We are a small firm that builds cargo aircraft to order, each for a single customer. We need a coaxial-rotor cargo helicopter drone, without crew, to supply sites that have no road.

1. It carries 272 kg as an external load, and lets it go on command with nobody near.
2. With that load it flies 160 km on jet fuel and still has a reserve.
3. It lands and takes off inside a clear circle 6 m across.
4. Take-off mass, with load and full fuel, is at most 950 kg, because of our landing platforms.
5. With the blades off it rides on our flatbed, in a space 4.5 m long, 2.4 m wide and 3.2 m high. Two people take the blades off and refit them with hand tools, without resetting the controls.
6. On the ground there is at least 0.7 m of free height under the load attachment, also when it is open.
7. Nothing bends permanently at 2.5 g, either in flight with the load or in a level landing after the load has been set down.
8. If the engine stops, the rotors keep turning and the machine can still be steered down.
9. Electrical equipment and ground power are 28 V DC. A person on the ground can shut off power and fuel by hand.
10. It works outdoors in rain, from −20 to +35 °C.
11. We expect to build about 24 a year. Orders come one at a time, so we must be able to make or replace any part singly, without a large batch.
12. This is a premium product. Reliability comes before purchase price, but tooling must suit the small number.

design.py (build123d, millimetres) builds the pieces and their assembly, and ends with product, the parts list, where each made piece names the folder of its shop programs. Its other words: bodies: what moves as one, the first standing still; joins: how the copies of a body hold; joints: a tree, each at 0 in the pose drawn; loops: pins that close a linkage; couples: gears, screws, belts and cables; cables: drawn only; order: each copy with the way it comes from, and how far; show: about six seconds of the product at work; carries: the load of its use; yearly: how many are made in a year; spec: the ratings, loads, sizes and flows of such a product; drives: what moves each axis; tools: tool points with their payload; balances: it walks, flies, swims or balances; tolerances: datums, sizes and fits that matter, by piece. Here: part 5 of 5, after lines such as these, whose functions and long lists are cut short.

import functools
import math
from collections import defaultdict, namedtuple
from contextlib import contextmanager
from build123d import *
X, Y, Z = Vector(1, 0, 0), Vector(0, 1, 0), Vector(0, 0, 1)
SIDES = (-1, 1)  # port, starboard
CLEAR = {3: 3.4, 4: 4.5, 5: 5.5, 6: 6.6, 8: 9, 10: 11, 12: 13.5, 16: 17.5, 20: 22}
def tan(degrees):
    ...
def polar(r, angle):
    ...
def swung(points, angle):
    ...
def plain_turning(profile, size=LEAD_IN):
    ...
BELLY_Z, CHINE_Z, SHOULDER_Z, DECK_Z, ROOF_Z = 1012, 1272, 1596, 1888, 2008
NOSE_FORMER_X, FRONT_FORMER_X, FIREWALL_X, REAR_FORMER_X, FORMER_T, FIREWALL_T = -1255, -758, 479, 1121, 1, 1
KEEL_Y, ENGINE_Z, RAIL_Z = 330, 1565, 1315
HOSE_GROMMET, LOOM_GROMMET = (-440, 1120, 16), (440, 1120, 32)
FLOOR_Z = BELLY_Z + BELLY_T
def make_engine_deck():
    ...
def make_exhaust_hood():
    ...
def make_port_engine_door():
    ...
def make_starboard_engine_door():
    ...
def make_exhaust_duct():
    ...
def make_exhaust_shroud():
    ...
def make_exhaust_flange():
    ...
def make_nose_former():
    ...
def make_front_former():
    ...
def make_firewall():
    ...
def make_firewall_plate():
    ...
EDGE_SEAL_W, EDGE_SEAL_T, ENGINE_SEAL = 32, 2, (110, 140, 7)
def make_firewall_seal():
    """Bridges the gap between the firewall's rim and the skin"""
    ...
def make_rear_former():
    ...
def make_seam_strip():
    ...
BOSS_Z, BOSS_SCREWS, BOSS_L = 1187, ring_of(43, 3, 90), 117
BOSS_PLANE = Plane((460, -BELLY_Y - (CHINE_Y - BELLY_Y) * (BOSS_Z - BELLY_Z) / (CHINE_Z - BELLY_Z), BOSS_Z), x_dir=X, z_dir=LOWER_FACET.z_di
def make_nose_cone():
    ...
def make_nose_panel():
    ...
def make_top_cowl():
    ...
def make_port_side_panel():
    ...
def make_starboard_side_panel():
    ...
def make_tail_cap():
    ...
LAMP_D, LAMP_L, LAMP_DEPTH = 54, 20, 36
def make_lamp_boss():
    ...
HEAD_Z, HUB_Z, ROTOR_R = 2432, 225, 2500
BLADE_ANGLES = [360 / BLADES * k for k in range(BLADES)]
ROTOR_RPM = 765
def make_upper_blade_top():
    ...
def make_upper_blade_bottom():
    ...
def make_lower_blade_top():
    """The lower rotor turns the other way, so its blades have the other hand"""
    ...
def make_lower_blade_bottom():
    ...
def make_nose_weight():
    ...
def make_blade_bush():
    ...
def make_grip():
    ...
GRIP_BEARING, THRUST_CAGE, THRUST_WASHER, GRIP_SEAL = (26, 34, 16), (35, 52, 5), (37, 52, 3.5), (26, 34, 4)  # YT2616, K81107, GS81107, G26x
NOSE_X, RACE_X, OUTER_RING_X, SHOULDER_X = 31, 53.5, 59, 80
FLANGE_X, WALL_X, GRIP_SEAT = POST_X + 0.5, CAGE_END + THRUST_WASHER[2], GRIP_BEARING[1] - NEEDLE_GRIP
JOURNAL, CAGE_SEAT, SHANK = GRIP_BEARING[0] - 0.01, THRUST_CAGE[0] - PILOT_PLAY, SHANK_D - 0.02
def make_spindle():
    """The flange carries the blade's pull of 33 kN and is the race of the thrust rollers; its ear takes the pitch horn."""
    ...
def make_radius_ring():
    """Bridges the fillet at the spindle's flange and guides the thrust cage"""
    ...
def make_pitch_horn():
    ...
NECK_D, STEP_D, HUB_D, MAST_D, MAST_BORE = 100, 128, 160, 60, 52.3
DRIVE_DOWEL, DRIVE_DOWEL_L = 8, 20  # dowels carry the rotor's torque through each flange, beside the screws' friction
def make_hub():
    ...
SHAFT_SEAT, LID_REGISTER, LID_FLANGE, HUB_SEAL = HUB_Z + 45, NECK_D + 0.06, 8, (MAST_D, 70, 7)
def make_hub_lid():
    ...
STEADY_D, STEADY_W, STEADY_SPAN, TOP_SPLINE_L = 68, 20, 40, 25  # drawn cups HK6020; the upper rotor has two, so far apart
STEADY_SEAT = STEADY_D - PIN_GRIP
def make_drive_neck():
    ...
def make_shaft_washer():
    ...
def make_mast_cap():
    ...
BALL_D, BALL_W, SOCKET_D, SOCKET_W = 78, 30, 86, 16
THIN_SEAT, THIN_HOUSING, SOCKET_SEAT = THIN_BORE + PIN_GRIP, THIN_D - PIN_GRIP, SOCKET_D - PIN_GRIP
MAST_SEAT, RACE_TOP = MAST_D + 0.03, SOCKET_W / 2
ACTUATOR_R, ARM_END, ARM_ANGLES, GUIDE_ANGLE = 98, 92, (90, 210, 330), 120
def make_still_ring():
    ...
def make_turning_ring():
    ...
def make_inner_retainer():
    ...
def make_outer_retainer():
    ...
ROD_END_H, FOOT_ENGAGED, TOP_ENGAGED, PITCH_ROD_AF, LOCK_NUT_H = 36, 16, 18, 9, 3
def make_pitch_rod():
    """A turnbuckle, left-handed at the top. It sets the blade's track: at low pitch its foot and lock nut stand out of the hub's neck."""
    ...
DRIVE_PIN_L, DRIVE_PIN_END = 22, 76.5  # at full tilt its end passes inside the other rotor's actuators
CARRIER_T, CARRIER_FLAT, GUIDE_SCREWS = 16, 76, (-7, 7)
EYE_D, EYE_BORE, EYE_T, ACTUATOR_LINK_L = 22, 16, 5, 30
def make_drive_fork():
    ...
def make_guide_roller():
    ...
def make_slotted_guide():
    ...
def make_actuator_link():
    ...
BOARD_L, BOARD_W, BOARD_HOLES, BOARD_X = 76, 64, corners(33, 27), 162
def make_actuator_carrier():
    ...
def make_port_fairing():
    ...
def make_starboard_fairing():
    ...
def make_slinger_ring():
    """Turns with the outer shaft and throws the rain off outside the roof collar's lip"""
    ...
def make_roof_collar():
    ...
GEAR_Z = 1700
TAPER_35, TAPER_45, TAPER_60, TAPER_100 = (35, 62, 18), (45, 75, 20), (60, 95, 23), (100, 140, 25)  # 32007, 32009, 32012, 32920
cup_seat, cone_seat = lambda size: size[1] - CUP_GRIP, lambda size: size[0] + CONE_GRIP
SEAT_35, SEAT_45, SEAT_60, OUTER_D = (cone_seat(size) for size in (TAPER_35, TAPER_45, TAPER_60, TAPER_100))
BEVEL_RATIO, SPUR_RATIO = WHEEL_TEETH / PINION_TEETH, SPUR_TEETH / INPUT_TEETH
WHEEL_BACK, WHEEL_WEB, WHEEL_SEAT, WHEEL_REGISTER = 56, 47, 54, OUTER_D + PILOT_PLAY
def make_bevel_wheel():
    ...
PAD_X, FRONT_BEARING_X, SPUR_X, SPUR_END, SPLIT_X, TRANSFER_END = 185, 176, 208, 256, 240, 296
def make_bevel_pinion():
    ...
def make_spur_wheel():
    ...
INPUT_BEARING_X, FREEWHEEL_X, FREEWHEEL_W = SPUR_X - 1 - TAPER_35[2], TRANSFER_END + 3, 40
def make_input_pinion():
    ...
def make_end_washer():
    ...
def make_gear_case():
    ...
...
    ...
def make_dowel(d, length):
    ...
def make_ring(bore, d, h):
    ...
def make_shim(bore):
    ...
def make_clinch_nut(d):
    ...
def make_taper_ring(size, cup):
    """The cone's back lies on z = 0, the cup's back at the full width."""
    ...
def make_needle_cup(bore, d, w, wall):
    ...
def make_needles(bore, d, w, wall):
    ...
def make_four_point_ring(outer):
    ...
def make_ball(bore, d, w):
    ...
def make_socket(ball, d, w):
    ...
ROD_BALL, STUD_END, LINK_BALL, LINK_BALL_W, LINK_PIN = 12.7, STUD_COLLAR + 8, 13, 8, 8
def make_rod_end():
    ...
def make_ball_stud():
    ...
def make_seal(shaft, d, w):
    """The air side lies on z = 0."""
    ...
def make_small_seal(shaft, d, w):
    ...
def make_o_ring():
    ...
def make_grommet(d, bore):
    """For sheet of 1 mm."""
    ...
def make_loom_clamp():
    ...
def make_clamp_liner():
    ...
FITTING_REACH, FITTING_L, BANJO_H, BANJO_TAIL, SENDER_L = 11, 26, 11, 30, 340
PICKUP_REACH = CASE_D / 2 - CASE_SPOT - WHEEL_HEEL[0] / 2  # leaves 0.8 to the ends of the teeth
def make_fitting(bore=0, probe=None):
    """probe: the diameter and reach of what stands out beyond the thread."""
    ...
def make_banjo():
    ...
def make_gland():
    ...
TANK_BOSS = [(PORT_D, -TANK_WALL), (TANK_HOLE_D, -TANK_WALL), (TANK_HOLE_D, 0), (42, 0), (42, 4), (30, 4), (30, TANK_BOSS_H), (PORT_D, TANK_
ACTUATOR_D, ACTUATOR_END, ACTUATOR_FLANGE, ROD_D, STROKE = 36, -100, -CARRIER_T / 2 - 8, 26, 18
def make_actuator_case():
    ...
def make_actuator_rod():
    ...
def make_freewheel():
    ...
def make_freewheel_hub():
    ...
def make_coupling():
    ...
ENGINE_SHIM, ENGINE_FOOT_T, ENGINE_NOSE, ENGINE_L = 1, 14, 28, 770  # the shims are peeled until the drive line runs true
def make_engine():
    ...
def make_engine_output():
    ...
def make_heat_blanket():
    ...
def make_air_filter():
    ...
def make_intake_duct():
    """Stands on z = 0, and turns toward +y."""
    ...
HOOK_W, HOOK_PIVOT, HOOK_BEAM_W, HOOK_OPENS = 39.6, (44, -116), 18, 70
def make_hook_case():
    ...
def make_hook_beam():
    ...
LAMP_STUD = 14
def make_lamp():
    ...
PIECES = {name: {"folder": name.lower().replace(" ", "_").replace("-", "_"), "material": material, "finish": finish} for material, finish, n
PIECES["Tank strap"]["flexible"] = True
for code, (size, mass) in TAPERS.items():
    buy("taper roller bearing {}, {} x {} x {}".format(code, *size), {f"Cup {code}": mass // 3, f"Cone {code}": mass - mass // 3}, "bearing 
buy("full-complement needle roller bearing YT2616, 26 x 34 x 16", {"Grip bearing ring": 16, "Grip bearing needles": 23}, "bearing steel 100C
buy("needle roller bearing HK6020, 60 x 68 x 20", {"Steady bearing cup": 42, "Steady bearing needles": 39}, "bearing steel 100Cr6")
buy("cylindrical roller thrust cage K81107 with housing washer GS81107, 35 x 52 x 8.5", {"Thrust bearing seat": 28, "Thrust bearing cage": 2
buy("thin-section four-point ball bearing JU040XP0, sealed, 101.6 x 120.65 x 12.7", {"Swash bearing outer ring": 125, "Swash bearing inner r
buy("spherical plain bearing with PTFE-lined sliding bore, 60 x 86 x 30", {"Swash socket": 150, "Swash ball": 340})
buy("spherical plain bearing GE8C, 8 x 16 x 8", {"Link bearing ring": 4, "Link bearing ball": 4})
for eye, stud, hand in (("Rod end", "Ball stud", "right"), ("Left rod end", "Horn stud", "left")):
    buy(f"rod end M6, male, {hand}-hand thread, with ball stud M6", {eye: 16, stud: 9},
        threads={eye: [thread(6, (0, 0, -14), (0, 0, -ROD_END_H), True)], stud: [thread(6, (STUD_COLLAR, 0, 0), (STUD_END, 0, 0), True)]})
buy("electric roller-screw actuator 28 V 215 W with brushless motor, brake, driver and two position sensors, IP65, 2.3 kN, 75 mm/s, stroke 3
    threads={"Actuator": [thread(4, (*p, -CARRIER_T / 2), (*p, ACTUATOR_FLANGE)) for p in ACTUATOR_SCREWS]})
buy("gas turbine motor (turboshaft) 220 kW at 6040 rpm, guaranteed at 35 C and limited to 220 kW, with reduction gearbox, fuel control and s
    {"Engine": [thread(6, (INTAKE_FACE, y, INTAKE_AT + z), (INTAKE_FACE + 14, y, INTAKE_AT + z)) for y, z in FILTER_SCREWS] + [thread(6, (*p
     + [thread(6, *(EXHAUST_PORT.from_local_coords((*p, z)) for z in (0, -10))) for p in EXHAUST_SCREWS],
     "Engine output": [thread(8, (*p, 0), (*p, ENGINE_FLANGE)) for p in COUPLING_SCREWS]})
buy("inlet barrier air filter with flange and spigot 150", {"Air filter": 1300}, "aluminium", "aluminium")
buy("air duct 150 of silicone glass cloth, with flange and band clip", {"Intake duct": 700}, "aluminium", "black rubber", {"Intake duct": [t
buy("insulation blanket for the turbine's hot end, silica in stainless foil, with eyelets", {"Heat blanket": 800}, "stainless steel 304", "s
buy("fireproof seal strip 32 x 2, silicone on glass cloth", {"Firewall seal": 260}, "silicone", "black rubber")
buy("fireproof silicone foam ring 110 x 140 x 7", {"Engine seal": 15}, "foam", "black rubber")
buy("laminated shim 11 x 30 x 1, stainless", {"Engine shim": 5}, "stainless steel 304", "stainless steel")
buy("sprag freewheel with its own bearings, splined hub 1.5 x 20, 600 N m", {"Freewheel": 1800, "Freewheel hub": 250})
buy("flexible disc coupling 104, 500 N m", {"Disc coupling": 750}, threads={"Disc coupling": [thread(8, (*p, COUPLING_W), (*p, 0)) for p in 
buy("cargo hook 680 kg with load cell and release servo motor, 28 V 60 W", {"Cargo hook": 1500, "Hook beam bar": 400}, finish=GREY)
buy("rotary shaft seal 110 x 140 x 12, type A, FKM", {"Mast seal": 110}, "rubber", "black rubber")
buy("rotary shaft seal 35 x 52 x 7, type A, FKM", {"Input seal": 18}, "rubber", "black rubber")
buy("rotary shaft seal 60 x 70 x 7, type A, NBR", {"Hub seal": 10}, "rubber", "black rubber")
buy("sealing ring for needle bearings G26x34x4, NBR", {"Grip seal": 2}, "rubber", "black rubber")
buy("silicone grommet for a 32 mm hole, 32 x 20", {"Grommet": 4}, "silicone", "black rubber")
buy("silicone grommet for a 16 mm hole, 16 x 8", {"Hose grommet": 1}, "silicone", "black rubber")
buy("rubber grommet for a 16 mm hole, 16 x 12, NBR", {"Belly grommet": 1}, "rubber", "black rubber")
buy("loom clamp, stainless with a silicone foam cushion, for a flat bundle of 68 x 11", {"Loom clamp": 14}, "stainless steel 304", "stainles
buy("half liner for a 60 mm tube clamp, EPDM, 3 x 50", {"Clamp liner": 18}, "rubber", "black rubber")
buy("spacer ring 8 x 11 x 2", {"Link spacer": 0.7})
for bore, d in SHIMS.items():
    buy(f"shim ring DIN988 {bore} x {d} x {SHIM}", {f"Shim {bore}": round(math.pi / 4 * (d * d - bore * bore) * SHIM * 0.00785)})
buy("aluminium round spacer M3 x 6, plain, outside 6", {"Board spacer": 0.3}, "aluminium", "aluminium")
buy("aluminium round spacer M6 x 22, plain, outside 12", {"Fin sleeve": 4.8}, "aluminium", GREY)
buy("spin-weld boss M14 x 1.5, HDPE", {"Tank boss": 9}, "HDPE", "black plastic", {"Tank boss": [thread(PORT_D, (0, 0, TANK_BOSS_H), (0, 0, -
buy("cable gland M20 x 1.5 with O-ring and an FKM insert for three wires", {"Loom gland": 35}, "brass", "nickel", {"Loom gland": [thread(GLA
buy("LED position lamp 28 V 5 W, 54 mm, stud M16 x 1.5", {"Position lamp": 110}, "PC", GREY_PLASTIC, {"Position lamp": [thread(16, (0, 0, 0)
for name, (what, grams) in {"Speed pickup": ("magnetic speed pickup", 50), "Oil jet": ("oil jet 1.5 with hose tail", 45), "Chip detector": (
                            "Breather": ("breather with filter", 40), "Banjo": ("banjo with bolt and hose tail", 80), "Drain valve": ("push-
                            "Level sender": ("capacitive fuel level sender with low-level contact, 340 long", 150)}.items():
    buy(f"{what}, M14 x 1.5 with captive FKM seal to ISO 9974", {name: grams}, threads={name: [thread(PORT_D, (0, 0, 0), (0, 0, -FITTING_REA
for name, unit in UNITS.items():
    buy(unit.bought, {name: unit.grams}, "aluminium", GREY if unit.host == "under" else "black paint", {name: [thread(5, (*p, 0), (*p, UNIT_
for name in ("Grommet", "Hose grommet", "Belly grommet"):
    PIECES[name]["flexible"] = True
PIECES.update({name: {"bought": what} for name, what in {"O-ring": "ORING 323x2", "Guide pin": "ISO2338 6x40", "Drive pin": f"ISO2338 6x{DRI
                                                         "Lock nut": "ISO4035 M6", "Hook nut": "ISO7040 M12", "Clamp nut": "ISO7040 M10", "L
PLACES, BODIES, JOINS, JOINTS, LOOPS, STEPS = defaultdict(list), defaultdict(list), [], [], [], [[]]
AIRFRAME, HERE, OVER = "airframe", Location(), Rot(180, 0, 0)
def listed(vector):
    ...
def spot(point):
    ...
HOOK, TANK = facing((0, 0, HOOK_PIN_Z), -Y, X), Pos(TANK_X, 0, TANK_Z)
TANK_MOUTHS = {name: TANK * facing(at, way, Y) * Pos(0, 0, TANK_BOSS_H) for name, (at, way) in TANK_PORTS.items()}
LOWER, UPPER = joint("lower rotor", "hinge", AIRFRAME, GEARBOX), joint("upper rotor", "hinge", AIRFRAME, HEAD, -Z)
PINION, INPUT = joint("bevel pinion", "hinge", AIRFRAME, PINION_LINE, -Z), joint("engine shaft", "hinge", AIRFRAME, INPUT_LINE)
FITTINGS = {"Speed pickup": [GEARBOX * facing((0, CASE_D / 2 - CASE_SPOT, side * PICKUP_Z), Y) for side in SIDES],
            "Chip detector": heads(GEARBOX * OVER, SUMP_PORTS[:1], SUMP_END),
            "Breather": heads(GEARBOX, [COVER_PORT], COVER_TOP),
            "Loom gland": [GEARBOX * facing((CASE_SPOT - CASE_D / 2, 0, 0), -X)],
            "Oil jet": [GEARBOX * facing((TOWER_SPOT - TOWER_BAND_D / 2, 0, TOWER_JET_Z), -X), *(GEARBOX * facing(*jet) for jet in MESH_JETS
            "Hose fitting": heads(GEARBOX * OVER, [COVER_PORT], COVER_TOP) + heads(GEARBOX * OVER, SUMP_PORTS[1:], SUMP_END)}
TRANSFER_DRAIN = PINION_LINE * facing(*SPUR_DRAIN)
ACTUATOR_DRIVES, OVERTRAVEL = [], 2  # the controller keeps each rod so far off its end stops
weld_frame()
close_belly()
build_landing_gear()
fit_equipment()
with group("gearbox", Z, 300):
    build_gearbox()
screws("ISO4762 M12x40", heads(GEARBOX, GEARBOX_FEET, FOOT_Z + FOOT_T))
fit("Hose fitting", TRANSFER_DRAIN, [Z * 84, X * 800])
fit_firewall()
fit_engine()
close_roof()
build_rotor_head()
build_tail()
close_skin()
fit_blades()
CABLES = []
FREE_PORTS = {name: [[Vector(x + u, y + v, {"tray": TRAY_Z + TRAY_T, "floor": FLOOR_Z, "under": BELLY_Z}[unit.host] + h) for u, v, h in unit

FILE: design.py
OUTLETS, OUTLET_H, INLET_X, CAN_SOCKET = [(x, side * 20) for side in SIDES for x in (-17, 0, 17)], SPACER_H + BOARD_T, -31, (-31, 15.5)
DROP_X, LANE_Z, OVER_TRAY, LANES = -740, TANK_Z + LOOM_H / 2, 1370, {side: LOOM_Y - LOOM_W / 2 + 1 for side in SIDES}


def lay(d, *points, finish="black rubber"):
    """A cable through these corners, each rounded to three and a half diameters."""
    points, through = [Vector(p) for p in points], []
    ways = [(b - a).normalized() for a, b in zip(points, points[1:])]
    for corner, before, after in zip(points, ways[:1] + ways, ways + ways[-1:]):
        back = 3.5 * d * tan(before.get_angle(after) / 2)
        through += [(corner - before * back, before), (corner + after * back, after)] if back > 0.8 else [(corner, (before + after).normalized())]
    CABLES.append({"d": d, "finish": finish, "through": [[AIRFRAME, spot(p), listed(way)] for p, way in through]})


def port(name, copy=0):
    return FREE_PORTS[name][copy].pop(0)


def at_height(point, z):
    return Vector(point.X, point.Y, z)


def arch(d, a, b, z=OVER_TRAY, **finish):
    lay(d, a, at_height(a, z), at_height(b, z), b, **finish)


def into(fitting):
    """The last corner before a fitting, and its tip."""
    return [(fitting * Pos(0, 0, FITTING_L + z)).position for z in (52, 0)]


def lane(d, start, side, to_x):
    """From the tray down behind the front former, and aft over the floor beams beside the keel."""
    LANES[side] += d + 1
    y = side * (LANES[side] - d / 2)
    return [start, at_height(start, OVER_TRAY), Vector(DROP_X, y, OVER_TRAY), Vector(DROP_X, y, LANE_Z), Vector(to_x, y, LANE_Z)]


def to_floor(d, start, side, target, z):
    run = lane(d, start, side, min(200, target.X))
    lay(d, *run, at_height(run[-1], z), at_height(target, z), target)


def under_tank(d, start, y, target):
    lay(d, start, at_height(start, OVER_TRAY), (DROP_X, y, OVER_TRAY), (DROP_X, y, 1100), (-690, y, 1064), (-630, y, 1029), at_height(target, 1029), target)


def wire_tray():
    board = Vector(TRAY_BOARD_X, 0, TRAY_Z + TRAY_T + OUTLET_H)
    outlets = [board + Vector(p) for p in OUTLETS]
    for z in (1460, 1470):
        arch(8, port("Battery"), port("Power unit"), z)
    arch(7, port("Power unit"), board + X * INLET_X)
    arch(6, port("Power unit"), port("Health unit"))
    for name in ("Flight computer", "Health unit", "Air data unit"):
        arch(5, outlets.pop(0), port(name), OVER_TRAY - 15)
    for k, side in enumerate(SIDES):
        arch(4, port("Flight computer"), port("Data link radio", k), OVER_TRAY - 30)
        arch(4, port("Flight computer"), port("Satellite antenna", k), OVER_TRAY + 15)
        under_tank(4, port("Data link radio", k), side * 100, port("Link antenna", k))
    under_tank(4, outlets.pop(0), 50, port("Radio altimeter"))
    under_tank(4, port("Air data unit"), 0, port("Pitot tube"))
    arch(3.5, port("Flight computer"), board + Vector(CAN_SOCKET), OVER_TRAY + 25)


def wire_bay():
    health = lambda: port("Health unit")
    x, y = HOOK_LEAD_AT
    lay(5, *lane(5, health(), -1, x), (x, -280, 1062), (x, -200, 1062), (x, -90, 1033), (x, y, 1033), (x, y, HOOK_PIN_Z - 60), (-66, y, HOOK_PIN_Z - 60))
    for name, copy, side, z in (("Fuel pump", 0, -1, 1180), ("Fuel pump", 1, 1, 1180), ("Fuel valve", 0, -1, 1195), ("Oil pump", 0, -1, 1135), ("Scavenge pump", 0, -1, 1135),
                                ("Oil cooler", 0, 1, 1150), ("Oil manifold", 0, 1, 1135)):
        to_floor(5, health(), side, port(name, copy), z)
    to_floor(5, port("Power unit"), -1, port("Stop button"), 1150)
    to_floor(10, port("Power unit"), -1, port("Service panel"), 1215)
    for side in SIDES:
        at, way = (Vector(v.X, -side * v.Y, v.Z) for v in (BOSS_PLANE.origin, BOSS_PLANE.z_dir))
        run = lane(4, health(), side, 200)
        lay(4, *run, at_height(run[-1], 1230), at - way * 80, at + way * (BOSS_L - LAMP_DEPTH - LAMP_STUD))
    for place in FITTINGS["Speed pickup"] + FITTINGS["Chip detector"]:
        run, (bend, tip) = lane(4, health(), 1, 40), into(place)
        lay(4, *run, at_height(run[-1], bend.Z), bend, tip)
    arch(4, health(), into(TANK_MOUTHS["gauge"])[1], 1540)
    grommet = Vector(FIREWALL_X, *LOOM_GROMMET[:2])
    for d, start, aside, y, z in ((6, health(), (0, -6, 0), 215, ENGINE_Z - 75), (8, port("Power unit"), (0, 3, -5), 265, ENGINE_Z + 30), (8, port("Power unit"), (0, 3, 5), 265, ENGINE_Z + 50)):
        through, back = grommet + Vector(aside), 85 - 2 * aside[2]
        run = lane(d, start, 1, 100)
        lay(d, *run, through - X * 300 + Z * 45, through - X * 60, through + X * back, at_height(through + X * back, z), (through.X + back, y, z))


def wire_head():
    """Three leads go through the gland and the gallery, and half round the loom guard inside the fixed mast; under the swashplate they are bonded to the carrier."""
    r, board = (MAST_BORE + GUARD_D) / 4, Vector(BOARD_X, 0, HEAD_Z + CARRIER_T / 2 + OUTLET_H)
    for d, y, start, plug in ((2.8, -3.6, port("Power unit"), (INLET_X, 3.6)), (2.8, 0, port("Power unit"), (INLET_X, -3.6)), (2.4, 3.6, port("Flight computer"), CAN_SOCKET)):
        low, high, on_tank, x = GEAR_Z - 4.3, GEAR_Z + LOOM_HOLE_Z + 3.6, TANK_Z + TANK_H + 4, math.sqrt(r * r - y * y)
        turn = [(*swung([(-x, y)], angle)[0], GEAR_Z + 60 + 3.4 * angle) for angle in range(0, 181, 15)]
        plug, on_carrier = board + Vector(plug), HEAD_Z + (CARRIER_T + d) / 2 + 0.1
        lay(d, start, at_height(start, on_tank), (-700, 40 + y, on_tank), (-260, 40 + y, on_tank), (-260, y, GEAR_Z), (-150, y, GEAR_Z), (-60, y, low), (-x, y, low), *turn, (x, -y, high),
            (50, -y, on_carrier), (105, -y, on_carrier), (105, -y, high + 40), at_height(plug, high + 40), plug)
    outlets = [board + Vector(p) for p in OUTLETS]
    for k, (side, angle) in enumerate((side, angle) for side in SIDES for angle in (30, 90, 150)):
        z, below = HEAD_Z + 36 + 4.5 * (k % 3), side * angle % 360 in ARM_ANGLES
        ring = [Vector(*polar(reach, side * a), z) for a, reach in ((17, 132), (32, 123), (60, 112), (90, 123.5), (120, 121)) if a < angle - 10]
        case = Vector(*polar(ACTUATOR_R, side * angle), HEAD_Z - 40 if below else z)
        ring += [at_height(ring[-1], case.Z)] * below
        lay(3.5, outlets[k], at_height(outlets[k], z), *ring, case + (ring[-1] - case).normalized() * ACTUATOR_D / 2)


def lay_fuel_hoses():
    hose, low = {"finish": "stainless steel"}, FLOOR_Z + 16
    aft, front = ((TANK_MOUTHS[name] * Pos(BANJO_TAIL, 0, BANJO_H)).position for name in ("aft feed", "front feed"))
    pumps, panel = [port("Fuel pump", k) for k in (0, 1)], port("Service panel")
    lay(10, aft, aft + Y * 15, (aft.X, -110, low), (215, -110, low), (215, -110, 1115), at_height(pumps[0], 1115), pumps[0], **hose)
    lay(10, front, (front.X, 385, front.Z), (front.X + 100, 385, low), (230, 385, low), (230, 385, 1150), at_height(pumps[1], 1150), pumps[1], **hose)
    refuel = into(TANK_MOUTHS["refuel"])[::-1]
    lay(10, *refuel, at_height(panel, refuel[0].Z), panel, **hose)
    for k in (0, 1):
        arch(8, port("Fuel pump", k), port("Fuel valve"), 1120, **hose)
    valve, through = port("Fuel valve"), Vector(FIREWALL_X, *HOSE_GROMMET[:2])
    lay(8, valve, at_height(valve, 1240), at_height(through - X * 50, 1240), through - X * 50, through + X * 100, at_height(through + X * 100, 1190), (through.X + 100, 190, 1190), (through.X + 100, 190, ENGINE_Z - 110), **hose)
    bend, vent = into(TANK_MOUTHS["vent"])
    lay(10, vent, bend, (VENT_AT[0], -440, bend.Z), (*VENT_AT, 1300), (*VENT_AT, BELLY_Z - 2), **hose)


def lay_oil_hoses():
    """Tank, pump, filter, cooler, manifold and four jets; each of the three drains has its own section of the scavenge pump."""
    oil = {"finish": "blue rubber"}
    arch(14, port("Scavenge pump"), port("Oil tank"), 1250, **oil)
    for drain, side, z in zip(FITTINGS["Hose fitting"] + [TRANSFER_DRAIN], ((-40, -470, 1490), (10, -500, 1447), (70, -520, 1440)), (1330, 1290, 1250)):
        pump = port("Scavenge pump")
        lay(14, *into(drain)[::-1], side, at_height(pump, z), pump, **oil)
    arch(12, port("Oil tank"), port("Oil pump"), 1200, **oil)
    arch(8, port("Oil filter"), port("Oil cooler"), 1200, **oil)
    pump, oil_filter = port("Oil pump"), port("Oil filter")
    lay(8, pump, at_height(pump, 1160), *((pump.X, y, z) for y, z in ((-340, 1160), (-340, 1063), (340, 1063), (340, 1220))), at_height(oil_filter, 1220), oil_filter, **oil)
    arch(8, port("Oil cooler"), port("Oil manifold"), 1180, **oil)
    ways = ([(-215, 430, 1640), (-215, 120, GEAR_Z + TOWER_JET_Z)], [(-40, 440, 1640), (215, 150, 1850), (215, -190, 1850), (200, -265, 1770)], [(75, 440, 1600), (185, 260, 1686)], [(95, 470, 1480), (100, 230, 1535)])
    for jet, between, z in zip(FITTINGS["Oil jet"], ways, (1440, 1420, 1400, 1380)):
        manifold = port("Oil manifold")
        lay(8, manifold, at_height(manifold, z), *between, *into(jet), **oil)


wire_tray()
wire_bay()
wire_head()
lay_fuel_hoses()
lay_oil_hoses()


def copies(name, piece):
    return [place * piece for place in PLACES[name]]


if __name__ == "__main__":
    assembly = Compound(children=[
        *copies("Nose cone", make_nose_cone()),  # Nose cone
        *copies("Nose panel", make_nose_panel()),  # Nose panel
        *copies("Top cowl", make_top_cowl()),  # Top cowl
        *copies("Port side panel", make_port_side_panel()),  # Port side panel
        *copies("Starboard side panel", make_starboard_side_panel()),  # Starboard side panel
        *copies("Tail cap", make_tail_cap()),  # Tail cap
        *copies("Port fairing", make_port_fairing()),  # Port fairing
        *copies("Starboard fairing", make_starboard_fairing()),  # Starboard fairing
        *copies("Port boom mount", make_port_boom_mount()),  # Port boom mount
        *copies("Starboard boom mount", make_starboard_boom_mount()),  # Starboard boom mount
        *copies("Fin", make_fin()),  # Fin
        *copies("Lamp boss", make_lamp_boss()),  # Lamp boss
        *copies("Upper blade top", make_upper_blade_top()),  # Upper blade top
        *copies("Upper blade bottom", make_upper_blade_bottom()),  # Upper blade bottom
        *copies("Lower blade top", make_lower_blade_top()),  # Lower blade top
        *copies("Lower blade bottom", make_lower_blade_bottom()),  # Lower blade bottom
        *copies("Grip", make_grip()),  # Grip
        *copies("Hub", make_hub()),  # Hub
        *copies("Hub lid", make_hub_lid()),  # Hub lid
        *copies("Port boom root", make_port_boom_root()),  # Port boom root
        *copies("Starboard boom root", make_starboard_boom_root()),  # Starboard boom root
        *copies("Tie-down lug", make_tie_down_lug()),  # Tie-down lug
        *copies("Still ring", make_still_ring()),  # Still ring
        *copies("Turning ring", make_turning_ring()),  # Turning ring
        *copies("Pitch rod", make_pitch_rod()),  # Pitch rod
        *copies("Actuator carrier", make_actuator_carrier()),  # Actuator carrier
        *copies("Shaft washer", make_shaft_washer()),  # Shaft washer
        *copies("Gear case", make_gear_case()),  # Gear case
        *copies("Gear cover", make_gear_cover()),  # Gear cover
        *copies("Mast tower", make_mast_tower()),  # Mast tower
        *copies("Thrust housing", make_thrust_housing()),  # Thrust housing
        *copies("Sump", make_sump()),  # Sump
        *copies("Transfer case", make_transfer_case()),  # Transfer case
        *copies("Transfer cover", make_transfer_cover()),  # Transfer cover
        *copies("Boom standoff", make_boom_standoff()),  # Boom standoff
        *copies("Roof collar", make_roof_collar()),  # Roof collar
        *copies("Slinger ring", make_slinger_ring()),  # Slinger ring
        *copies("Skid", make_skid()),  # Skid
        *copies("Leg arch", make_leg_arch()),  # Leg arch
        *copies("Hoop half", make_hoop_half()),  # Hoop half
        *copies("Foot saddle", make_foot_saddle()),  # Foot saddle
        *copies("Gusset", make_gusset()),  # Gusset
        *copies("Skid cap", make_skid_cap()),  # Skid cap
        *copies("Rung", make_rung()),  # Rung
        *copies("Rung collar", make_rung_collar()),  # Rung collar
        *copies("Arch clamp", make_arch_clamp()),  # Arch clamp
        *copies("Tail boom", make_tail_boom()),  # Tail boom
        *copies("Stabilizer rib", make_stabilizer_rib()),  # Stabilizer rib
        *copies("Fin spar", make_fin_spar()),  # Fin spar
        *copies("Stabilizer spar", make_stabilizer_spar()),  # Stabilizer spar
        *copies("Avionics tray", make_avionics_tray()),  # Avionics tray
        *copies("Guard ring", make_guard_ring()),  # Guard ring
        *copies("Mast cap", make_mast_cap()),  # Mast cap
        *copies("Fore belly", make_fore_belly()),  # Fore belly
        *copies("Aft belly", make_aft_belly()),  # Aft belly
        *copies("Stabilizer skin", make_stabilizer_skin()),  # Stabilizer skin
        *copies("Nose former", make_nose_former()),  # Nose former
        *copies("Front former", make_front_former()),  # Front former
        *copies("Rear former", make_rear_former()),  # Rear former
        *copies("Seam strip", make_seam_strip()),  # Seam strip
        *copies("Engine deck", make_engine_deck()),  # Engine deck
        *copies("Port engine door", make_port_engine_door()),  # Port engine door
        *copies("Starboard engine door", make_starboard_engine_door()),  # Starboard engine door
        *copies("Exhaust hood", make_exhaust_hood()),  # Exhaust hood
        *copies("Exhaust duct", make_exhaust_duct()),  # Exhaust duct
        *copies("Exhaust flange", make_exhaust_flange()),  # Exhaust flange
        *copies("Exhaust shroud", make_exhaust_shroud()),  # Exhaust shroud
        *copies("Loom guard", make_loom_guard()),  # Loom guard
        *copies("Inner retainer", make_inner_retainer()),  # Inner retainer
        *copies("Outer retainer", make_outer_retainer()),  # Outer retainer
        *copies("Drive fork", make_drive_fork()),  # Drive fork
        *copies("Slotted guide", make_slotted_guide()),  # Slotted guide
        *copies("Actuator link", make_actuator_link()),  # Actuator link
        *copies("Blade bush", make_blade_bush()),  # Blade bush
        *copies("Nose weight", make_nose_weight()),  # Nose weight
        *copies("Tank strap", make_tank_strap()),  # Tank strap
        *copies("Guide roller", make_guide_roller()),  # Guide roller
        *copies("Firewall", make_firewall()),  # Firewall
        *copies("Firewall plate", make_firewall_plate()),  # Firewall plate
        *copies("Spindle", make_spindle()),  # Spindle
        *copies("Radius ring", make_radius_ring()),  # Radius ring
        *copies("Drive neck", make_drive_neck()),  # Drive neck
        *copies("Outer shaft", make_outer_shaft()),  # Outer shaft
        *copies("Pitch horn", make_pitch_horn()),  # Pitch horn
        *copies("Wheel carrier", make_wheel_carrier()),  # Wheel carrier
        *copies("Drive shaft", make_drive_shaft()),  # Drive shaft
        *copies("End washer", make_end_washer()),  # End washer
        *copies("Inner shaft", make_inner_shaft()),  # Inner shaft
        *copies("Fixed mast", make_fixed_mast()),  # Fixed mast
        *copies("Bevel wheel", make_bevel_wheel()),  # Bevel wheel
        *copies("Bevel pinion", make_bevel_pinion()),  # Bevel pinion
        *copies("Spur wheel", make_spur_wheel()),  # Spur wheel
        *copies("Input pinion", make_input_pinion()),  # Input pinion
        *copies("Arch beam", make_member("Arch beam")),  # Arch beam
        *copies("Keel", make_member("Keel")),  # Keel
        *copies("Floor beam", make_member("Floor beam")),  # Floor beam
        *copies("Tank beam", make_member("Tank beam")),  # Tank beam
        *copies("Hook beam", make_member("Hook beam")),  # Hook beam
        *copies("Tank stop", make_member("Tank stop")),  # Tank stop
        *copies("Pylon post", make_member("Pylon post")),  # Pylon post
        *copies("Pylon tie", make_member("Pylon tie")),  # Pylon tie
        *copies("Pylon brace", make_member("Pylon brace")),  # Pylon brace
        *copies("Pylon beam", make_member("Pylon beam")),  # Pylon beam
        *copies("Outrigger", make_member("Outrigger")),  # Outrigger
        *copies("Front diagonal", make_member("Front diagonal")),  # Front diagonal
        *copies("Engine rail", make_member("Engine rail")),  # Engine rail
        *copies("Upper diagonal", make_member("Upper diagonal")),  # Upper diagonal
        *copies("Lower diagonal", make_member("Lower diagonal")),  # Lower diagonal
        *copies("Rear diagonal", make_member("Rear diagonal")),  # Rear diagonal
        *copies("Rear post", make_member("Rear post")),  # Rear post
        *copies("Engine beam", make_member("Engine beam")),  # Engine beam
        *copies("Former beam", make_member("Former beam")),  # Former beam
        *copies("Boom tie", make_member("Boom tie")),  # Boom tie
        *copies("Nose post", make_member("Nose post")),  # Nose post
        *copies("Nose rail", make_member("Nose rail")),  # Nose rail
        *copies("Nose strut", make_member("Nose strut")),  # Nose strut
        *copies("Gearbox pad", make_gearbox_pad()),  # Gearbox pad
        *copies("Arch pad", make_arch_pad()),  # Arch pad
        *copies("Hook lug", make_hook_lug()),  # Hook lug
        *copies("Boom plate", make_boom_plate()),  # Boom plate
        *copies("Crush tube", make_crush_tube()),  # Crush tube
        *copies("Fuel cell", make_fuel_cell()),  # Fuel cell
        *copies("Junction board", make_junction_board()),  # Junction board
        *copies("Board cover", make_board_cover()),  # Board cover
        *copies("Cup 32007", make_taper_ring(TAPER_35, cup=True)),  # Cup 32007
        *copies("Cone 32007", make_taper_ring(TAPER_35, cup=False)),  # Cone 32007
        *copies("Cup 32009", make_taper_ring(TAPER_45, cup=True)),  # Cup 32009
        *copies("Cone 32009", make_taper_ring(TAPER_45, cup=False)),  # Cone 32009
        *copies("Cup 32012", make_taper_ring(TAPER_60, cup=True)),  # Cup 32012
        *copies("Cone 32012", make_taper_ring(TAPER_60, cup=False)),  # Cone 32012
        *copies("Cup 32920", make_taper_ring(TAPER_100, cup=True)),  # Cup 32920
        *copies("Cone 32920", make_taper_ring(TAPER_100, cup=False)),  # Cone 32920
        *copies("Grip bearing ring", make_needle_cup(*GRIP_BEARING, 1.5)),  # Grip bearing ring
        *copies("Grip bearing needles", make_needles(*GRIP_BEARING, 1.5)),  # Grip bearing needles
        *copies("Steady bearing cup", make_needle_cup(MAST_D, STEADY_D, STEADY_W, 1)),  # Steady bearing cup
        *copies("Steady bearing needles", make_needles(MAST_D, STEADY_D, STEADY_W, 1)),  # Steady bearing needles
        *copies("Thrust bearing seat", make_ring(*THRUST_WASHER)),  # Thrust bearing seat
        *copies("Thrust bearing cage", make_ring(*THRUST_CAGE)),  # Thrust bearing cage
        *copies("Swash bearing outer ring", make_four_point_ring(outer=True)),  # Swash bearing outer ring
        *copies("Swash bearing inner ring", make_four_point_ring(outer=False)),  # Swash bearing inner ring
        *copies("Swash socket", make_socket(BALL_D, SOCKET_D, SOCKET_W)),  # Swash socket
        *copies("Swash ball", make_ball(MAST_SEAT, BALL_D, BALL_W)),  # Swash ball
        *copies("Link bearing ring", make_socket(LINK_BALL, EYE_BORE, EYE_T)),  # Link bearing ring
        *copies("Link bearing ball", make_ball(LINK_PIN, LINK_BALL, LINK_BALL_W)),  # Link bearing ball
        *copies("Rod end", make_rod_end()),  # Rod end
        *copies("Ball stud", make_ball_stud()),  # Ball stud
        *copies("Left rod end", make_rod_end()),  # Left rod end
        *copies("Horn stud", make_ball_stud()),  # Horn stud
        *copies("Actuator", make_actuator_case()),  # Actuator
        *copies("Actuator rod", make_actuator_rod()),  # Actuator rod
        *copies("Engine", make_engine()),  # Engine
        *copies("Engine output", make_engine_output()),  # Engine output
        *copies("Air filter", make_air_filter()),  # Air filter
        *copies("Intake duct", make_intake_duct()),  # Intake duct
        *copies("Heat blanket", make_heat_blanket()),  # Heat blanket
        *copies("Firewall seal", make_firewall_seal()),  # Firewall seal
        *copies("Engine seal", make_ring(*ENGINE_SEAL)),  # Engine seal
        *copies("Engine shim", make_ring(CLEAR[10], 30, ENGINE_SHIM)),  # Engine shim
        *copies("Freewheel", make_freewheel()),  # Freewheel
        *copies("Freewheel hub", make_freewheel_hub()),  # Freewheel hub
        *copies("Disc coupling", make_coupling()),  # Disc coupling
        *copies("Cargo hook", make_hook_case()),  # Cargo hook
        *copies("Hook beam bar", make_hook_beam()),  # Hook beam bar
        *copies("Mast seal", make_seal(SHAFT_COLLAR_D, TAPER_100[1], SEAL_W)),  # Mast seal
        *copies("Input seal", make_seal(*INPUT_SEAL)),  # Input seal
        *copies("Hub seal", make_small_seal(*HUB_SEAL)),  # Hub seal
        *copies("Grip seal", make_small_seal(*GRIP_SEAL)),  # Grip seal
        *copies("Grommet", make_grommet(LOOM_GROMMET[2], 20)),  # Grommet
        *copies("Hose grommet", make_grommet(HOSE_GROMMET[2], 8)),  # Hose grommet
        *copies("Belly grommet", make_grommet(LEAD_HOLE_D, 12)),  # Belly grommet
        *copies("Loom clamp", make_loom_clamp()),  # Loom clamp
        *copies("Clamp liner", make_clamp_liner()),  # Clamp liner
        *copies("Link spacer", make_ring(LINK_PIN + 0.2, 11, ACTUATOR_R - ARM_END - LINK_BALL_W / 2)),  # Link spacer
        *copies("Shim 50", make_shim(50)),  # Shim 50
        *copies("Shim 60", make_shim(60)),  # Shim 60
        *copies("Shim 100", make_shim(100)),  # Shim 100
        *copies("Board spacer", make_ring(3.2, 6, SPACER_H)),  # Board spacer
        *copies("Fin sleeve", make_ring(6.4, FIN_SLEEVE_D, BOOM_T)),  # Fin sleeve
        *copies("Tank boss", plain_turning(TANK_BOSS)),  # Tank boss
        *copies("Loom gland", make_gland()),  # Loom gland
        *copies("Position lamp", make_lamp()),  # Position lamp
        *copies("Speed pickup", make_fitting(probe=(6, PICKUP_REACH))),  # Speed pickup
        *copies("Oil jet", make_fitting(1.5)),  # Oil jet
        *copies("Chip detector", make_fitting()),  # Chip detector
        *copies("Hose fitting", make_fitting(9)),  # Hose fitting
        *copies("Breather", make_fitting()),  # Breather
        *copies("Banjo", make_banjo()),  # Banjo
        *copies("Drain valve", make_fitting()),  # Drain valve
        *copies("Level sender", make_fitting(probe=(12, SENDER_L))),  # Level sender
        *copies("Battery", make_unit("Battery")),  # Battery
        *copies("Flight computer", make_unit("Flight computer")),  # Flight computer
        *copies("Power unit", make_unit("Power unit")),  # Power unit
        *copies("Data link radio", make_unit("Data link radio")),  # Data link radio
        *copies("Health unit", make_unit("Health unit")),  # Health unit
        *copies("Air data unit", make_unit("Air data unit")),  # Air data unit
        *copies("Satellite antenna", make_unit("Satellite antenna")),  # Satellite antenna
        *copies("Fuel pump", make_unit("Fuel pump")),  # Fuel pump
        *copies("Fuel valve", make_unit("Fuel valve")),  # Fuel valve
        *copies("Oil pump", make_unit("Oil pump")),  # Oil pump
        *copies("Scavenge pump", make_unit("Scavenge pump")),  # Scavenge pump
        *copies("Oil filter", make_unit("Oil filter")),  # Oil filter
        *copies("Oil cooler", make_unit("Oil cooler")),  # Oil cooler
        *copies("Oil manifold", make_unit("Oil manifold")),  # Oil manifold
        *copies("Oil tank", make_unit("Oil tank")),  # Oil tank
        *copies("Radio altimeter", make_unit("Radio altimeter")),  # Radio altimeter
        *copies("Link antenna", make_unit("Link antenna")),  # Link antenna
        *copies("Pitot tube", make_unit("Pitot tube")),  # Pitot tube
        *copies("Stop button", make_unit("Stop button")),  # Stop button
        *copies("Service panel", make_unit("Service panel")),  # Service panel
        *copies("O-ring", make_o_ring()),  # O-ring
        *copies("Guide pin", make_dowel(6, 40)),  # Guide pin
        *copies("Drive pin", make_dowel(6, DRIVE_PIN_L)),  # Drive pin
        *copies("Dowel", make_dowel(6, 20)),  # Dowel
        *copies("Drive dowel", make_dowel(DRIVE_DOWEL, DRIVE_DOWEL_L)),  # Drive dowel
        *copies("Clevis pin", make_dowel(LINK_PIN, 24)),  # Clevis pin
        *copies("Lug pin", make_dowel(10, LUG_W)),  # Lug pin
        *copies("Lock nut", make_nut(6, LOCK_NUT_H)),  # Lock nut
        *copies("Hook nut", make_nut(12, 14.4)),  # Hook nut
        *copies("Clamp nut", make_nut(10, 11.9)),  # Clamp nut
        *copies("Lamp nut", make_nut(16, 8)),  # Lamp nut
        *copies("Clinch nut M3", make_clinch_nut(3)),  # Clinch nut M3
        *copies("Clinch nut M4", make_clinch_nut(4)),  # Clinch nut M4
        *copies("Cap screw M5x10, thread lock", make_screw("ISO4762 M5x10")),  # Cap screw M5x10, thread lock
        *copies("Tapping screw 4.2x13", make_screw("TAPPING 4.2x13")),  # Tapping screw 4.2x13
        *copies("Set screw M8x10, thread lock", make_screw("ISO4026 M8x10")),  # Set screw M8x10, thread lock
        *copies("Button screw M8x12, thread lock", make_screw("ISO7380 M8x12")),  # Button screw M8x12, thread lock
        *copies("Cap screw M10x100, thread lock", make_screw("ISO4762 M10x100")),  # Cap screw M10x100, thread lock
        *copies("Cap screw M10x25, thread lock", make_screw("ISO4762 M10x25")),  # Cap screw M10x25, thread lock
        *copies("Hexagon bolt M12x70, thread lock", make_screw("ISO4017 M12x70")),  # Hexagon bolt M12x70, thread lock
        *copies("Cap screw M3x12, thread lock", make_screw("ISO4762 M3x12")),  # Cap screw M3x12, thread lock
        *copies("Cap screw M3x20, thread lock", make_screw("ISO4762 M3x20")),  # Cap screw M3x20, thread lock
        *copies("Cap screw M8x16, thread lock", make_screw("ISO4762 M8x16")),  # Cap screw M8x16, thread lock
        *copies("Cap screw M8x20, thread lock", make_screw("ISO4762 M8x20")),  # Cap screw M8x20, thread lock
        *copies("Cap screw M6x20, thread lock", make_screw("ISO4762 M6x20")),  # Cap screw M6x20, thread lock
        *copies("Cap screw M20x40, thread lock", make_screw("ISO4762 M20x40")),  # Cap screw M20x40, thread lock
        *copies("Button screw M5x40, thread lock", make_screw("ISO7380 M5x40")),  # Button screw M5x40, thread lock
        *copies("Button screw M5x12, thread lock", make_screw("ISO7380 M5x12")),  # Button screw M5x12, thread lock
        *copies("Cap screw M5x16, thread lock", make_screw("ISO4762 M5x16")),  # Cap screw M5x16, thread lock
        *copies("Cap screw M8x25, thread lock", make_screw("ISO4762 M8x25")),  # Cap screw M8x25, thread lock
        *copies("Hexagon bolt M12x25, thread lock", make_screw("ISO4017 M12x25")),  # Hexagon bolt M12x25, thread lock
        *copies("Cap screw M6x35, thread lock", make_screw("ISO4762 M6x35")),  # Cap screw M6x35, thread lock
        *copies("Cap screw M12x40, thread lock", make_screw("ISO4762 M12x40")),  # Cap screw M12x40, thread lock
        *copies("Cap screw M6x16, thread lock", make_screw("ISO4762 M6x16")),  # Cap screw M6x16, thread lock
        *copies("Cap screw M10x30, thread lock", make_screw("ISO4762 M10x30")),  # Cap screw M10x30, thread lock
        *copies("Cap screw M10x40, thread lock", make_screw("ISO4762 M10x40")),  # Cap screw M10x40, thread lock
        *copies("Cap screw M6x10, anti-seize", make_screw("ISO4762 M6x10")),  # Cap screw M6x10, anti-seize
        *copies("Cap screw M6x20, anti-seize", make_screw("ISO4762 M6x20")),  # Cap screw M6x20, anti-seize
        *copies("Button screw M4x10, nylon patch", make_screw("ISO7380 M4x10")),  # Button screw M4x10, nylon patch
        *copies("Button screw M4x8, nylon patch", make_screw("ISO7380 M4x8")),  # Button screw M4x8, nylon patch
        *copies("Cap screw M6x40, thread lock", make_screw("ISO4762 M6x40")),  # Cap screw M6x40, thread lock
        *copies("Button screw M4x10, thread lock", make_screw("ISO7380 M4x10")),  # Button screw M4x10, thread lock
        *copies("Button screw M4x8, thread lock", make_screw("ISO7380 M4x8")),  # Button screw M4x8, thread lock
        *copies("Cap screw M4x22, thread lock", make_screw("ISO4762 M4x22")),  # Cap screw M4x22, thread lock
        *copies("Cap screw M5x12, thread lock", make_screw("ISO4762 M5x12")),  # Cap screw M5x12, thread lock
        *copies("Cap screw M8x50, thread lock", make_screw("ISO4762 M8x50")),  # Cap screw M8x50, thread lock
        *copies("Button screw M8x25, thread lock", make_screw("ISO7380 M8x25")),  # Button screw M8x25, thread lock
        *copies("Cap screw M4x12, thread lock", make_screw("ISO4762 M4x12")),  # Cap screw M4x12, thread lock

        *copies("Countersunk screw M10x40, thread lock", make_screw("ISO10642 M10x40")),  # Countersunk screw M10x40, thread lock
        *copies("Button screw M6x35, thread lock", make_screw("ISO7380 M6x35")),  # Button screw M6x35, thread lock
        *copies("Button screw M4x6, thread lock", make_screw("ISO7380 M4x6")),  # Button screw M4x6, thread lock
        *copies("Countersunk screw M8x60, thread lock", make_screw("ISO10642 M8x60")),  # Countersunk screw M8x60, thread lock
        *copies("Countersunk screw M12x55, thread lock", make_screw("ISO10642 M12x55")),  # Countersunk screw M12x55, thread lock
    ])

ENGINE_W, PAYLOAD_KG = 220000, 272
ROTOR_TORQUE = round(ENGINE_W / (ROTOR_RPM * math.pi / 30), -1)  # both rotors together
swash = lambda strokes: {f"{name} actuator {k + 1}": way * stroke for name, way in (("lower", -1), ("upper", 1)) for k, stroke in enumerate(strokes)}
CUP_BAND, LARGE_BAND, CONE_BAND, NEEDLE_BAND = [-0.01, 0.01], [-0.013, 0.013], [-0.007, 0.007], [-0.009, 0.009]  # about the seats as drawn, which have their interference
seats = lambda *rows: {"general": "ISO 2768-mK", "features": [{"at": [*(at or (0, 0)), z], "d": d, "size": size} for d, z, size, *at in rows]}
GRIP_SEATS = seats(*((GRIP_SEAT, HUB_Z, NEEDLE_BAND, *polar(x + 8, angle)) for x in (NOSE_X, OUTER_RING_X + 3) for angle in BLADE_ANGLES))
TOLERANCES = {
    "Mast tower": seats((TOWER_SEAT, WHEEL_BACK + 15, LARGE_BAND), (TOWER_SEAT, TOP_BEARING_Z + 10, LARGE_BAND)),
    "Thrust housing": seats((THRUST_SEAT, THRUST_Z + 10, LARGE_BAND), (THRUST_SEAT, THRUST_END - 10, LARGE_BAND)),
    "Transfer case": seats((cup_seat(TAPER_45), FRONT_BEARING_X + 10, CUP_BAND), (cup_seat(TAPER_35), INPUT_BEARING_X + 10, CUP_BAND, *INPUT_AT)),
    "Transfer cover": seats((cup_seat(TAPER_35), SPUR_END + 10, CUP_BAND), (cup_seat(TAPER_35), SPUR_END + 10, CUP_BAND, *INPUT_AT)),
    "Outer shaft": seats((OUTER_D, WHEEL_BACK + 15, CONE_BAND), (OUTER_D, TOP_BEARING_Z + 10, CONE_BAND), (STEADY_SEAT, OUTER_TOP - 10, CUP_BAND)),
    "Drive neck": seats((STEADY_SEAT, SHAFT_SEAT + 10, CUP_BAND)),
    "Fixed mast": seats((MAST_JOURNAL, CARRIER_Z + SHAFT_SEAT, NEEDLE_BAND)),
    "Wheel carrier": seats((SEAT_60, THRUST_Z + 10, CONE_BAND)),
    "Bevel pinion": seats((SEAT_45, FRONT_BEARING_X + 10, CONE_BAND), (SEAT_35, SPUR_END + 10, CONE_BAND)),
    "Input pinion": seats((SEAT_35, INPUT_BEARING_X + 10, CONE_BAND), (SEAT_35, SPUR_END + 10, CONE_BAND)),
    "Still ring": seats((THIN_SEAT, RACE_TOP - 3, LARGE_BAND), (SOCKET_SEAT, 0, LARGE_BAND)),
    "Turning ring": seats((THIN_HOUSING, RACE_TOP - 3, CUP_BAND)),
    "Spindle": seats((JOURNAL, NOSE_X + 8, [-0.005, 0.005]), (JOURNAL, OUTER_RING_X + 8, [-0.005, 0.005])),
    "Hub": GRIP_SEATS,
    "Hub lid": GRIP_SEATS,
    "together": [["Transfer case", "Transfer cover"], ["Hub", "Hub lid"], ["Hub lid", "Drive neck"], ["Hub lid", "Outer shaft"], ["Bevel wheel", "Outer shaft"], ["Bevel wheel", "Wheel carrier"]],
}
product = {
    "name": "Coaxial cargo helicopter drone",
    "yearly": 24,
    "balances": True,
    "pieces": PIECES,
    "bodies": {AIRFRAME: BODIES[AIRFRAME], **BODIES},
    "joins": JOINS,
    "joints": JOINTS,
    "loops": LOOPS,
    "couples": [{"follows": PINION, "drive": LOWER, "ratio": BEVEL_RATIO, "between": ["Bevel pinion-1", "Bevel wheel-1"]},
                {"follows": UPPER, "drive": PINION, "ratio": 1 / BEVEL_RATIO, "between": ["Bevel wheel-2", "Bevel pinion-1"]},
                {"follows": INPUT, "drive": PINION, "ratio": SPUR_RATIO, "between": ["Input pinion-1", "Spur wheel-1"]}],
    "drives": [{"joint": LOWER, "by": ["Engine-1", "Engine output-1"], "rated": ROTOR_TORQUE, "peak": ROTOR_TORQUE, "speed": 6 * ROTOR_RPM}, *ACTUATOR_DRIVES,
               # The hook's torques are those that its latch holds: its motor only trips the latch and shuts the empty beam
               {"joint": "hook", "by": ["Cargo hook-1", "Hook beam bar-1"], "rated": 200, "peak": 400, "speed": 140, "brake": True}],
    "tools": [{"on": "Hook beam bar-1", "at": spot((HOOK * Pos(-14, -116)).position), "payload_kg": PAYLOAD_KG}],
    "carries": [{"on": ["Hook beam bar-1"], "newtons": round(9.81 * PAYLOAD_KG)}],
    "cables": CABLES,
    "tolerances": TOLERANCES,
    "order": STEPS[0],
    "show": [{"move": {LOWER: turn, "hook": hook, **swash(strokes)}, "seconds": 1.2, "steady": True}
             for turn, hook, strokes in ((180, 0, (0, 0, 0)), (540, 0, (5, 5, 5)), (900, 0, (1, 9, -7)), (1260, HOOK_OPENS, (1, 1, 1)), (1440, 0, (-3, -3, -3)))],
    "spec": {"grams": 398000, "volts": 28},
}
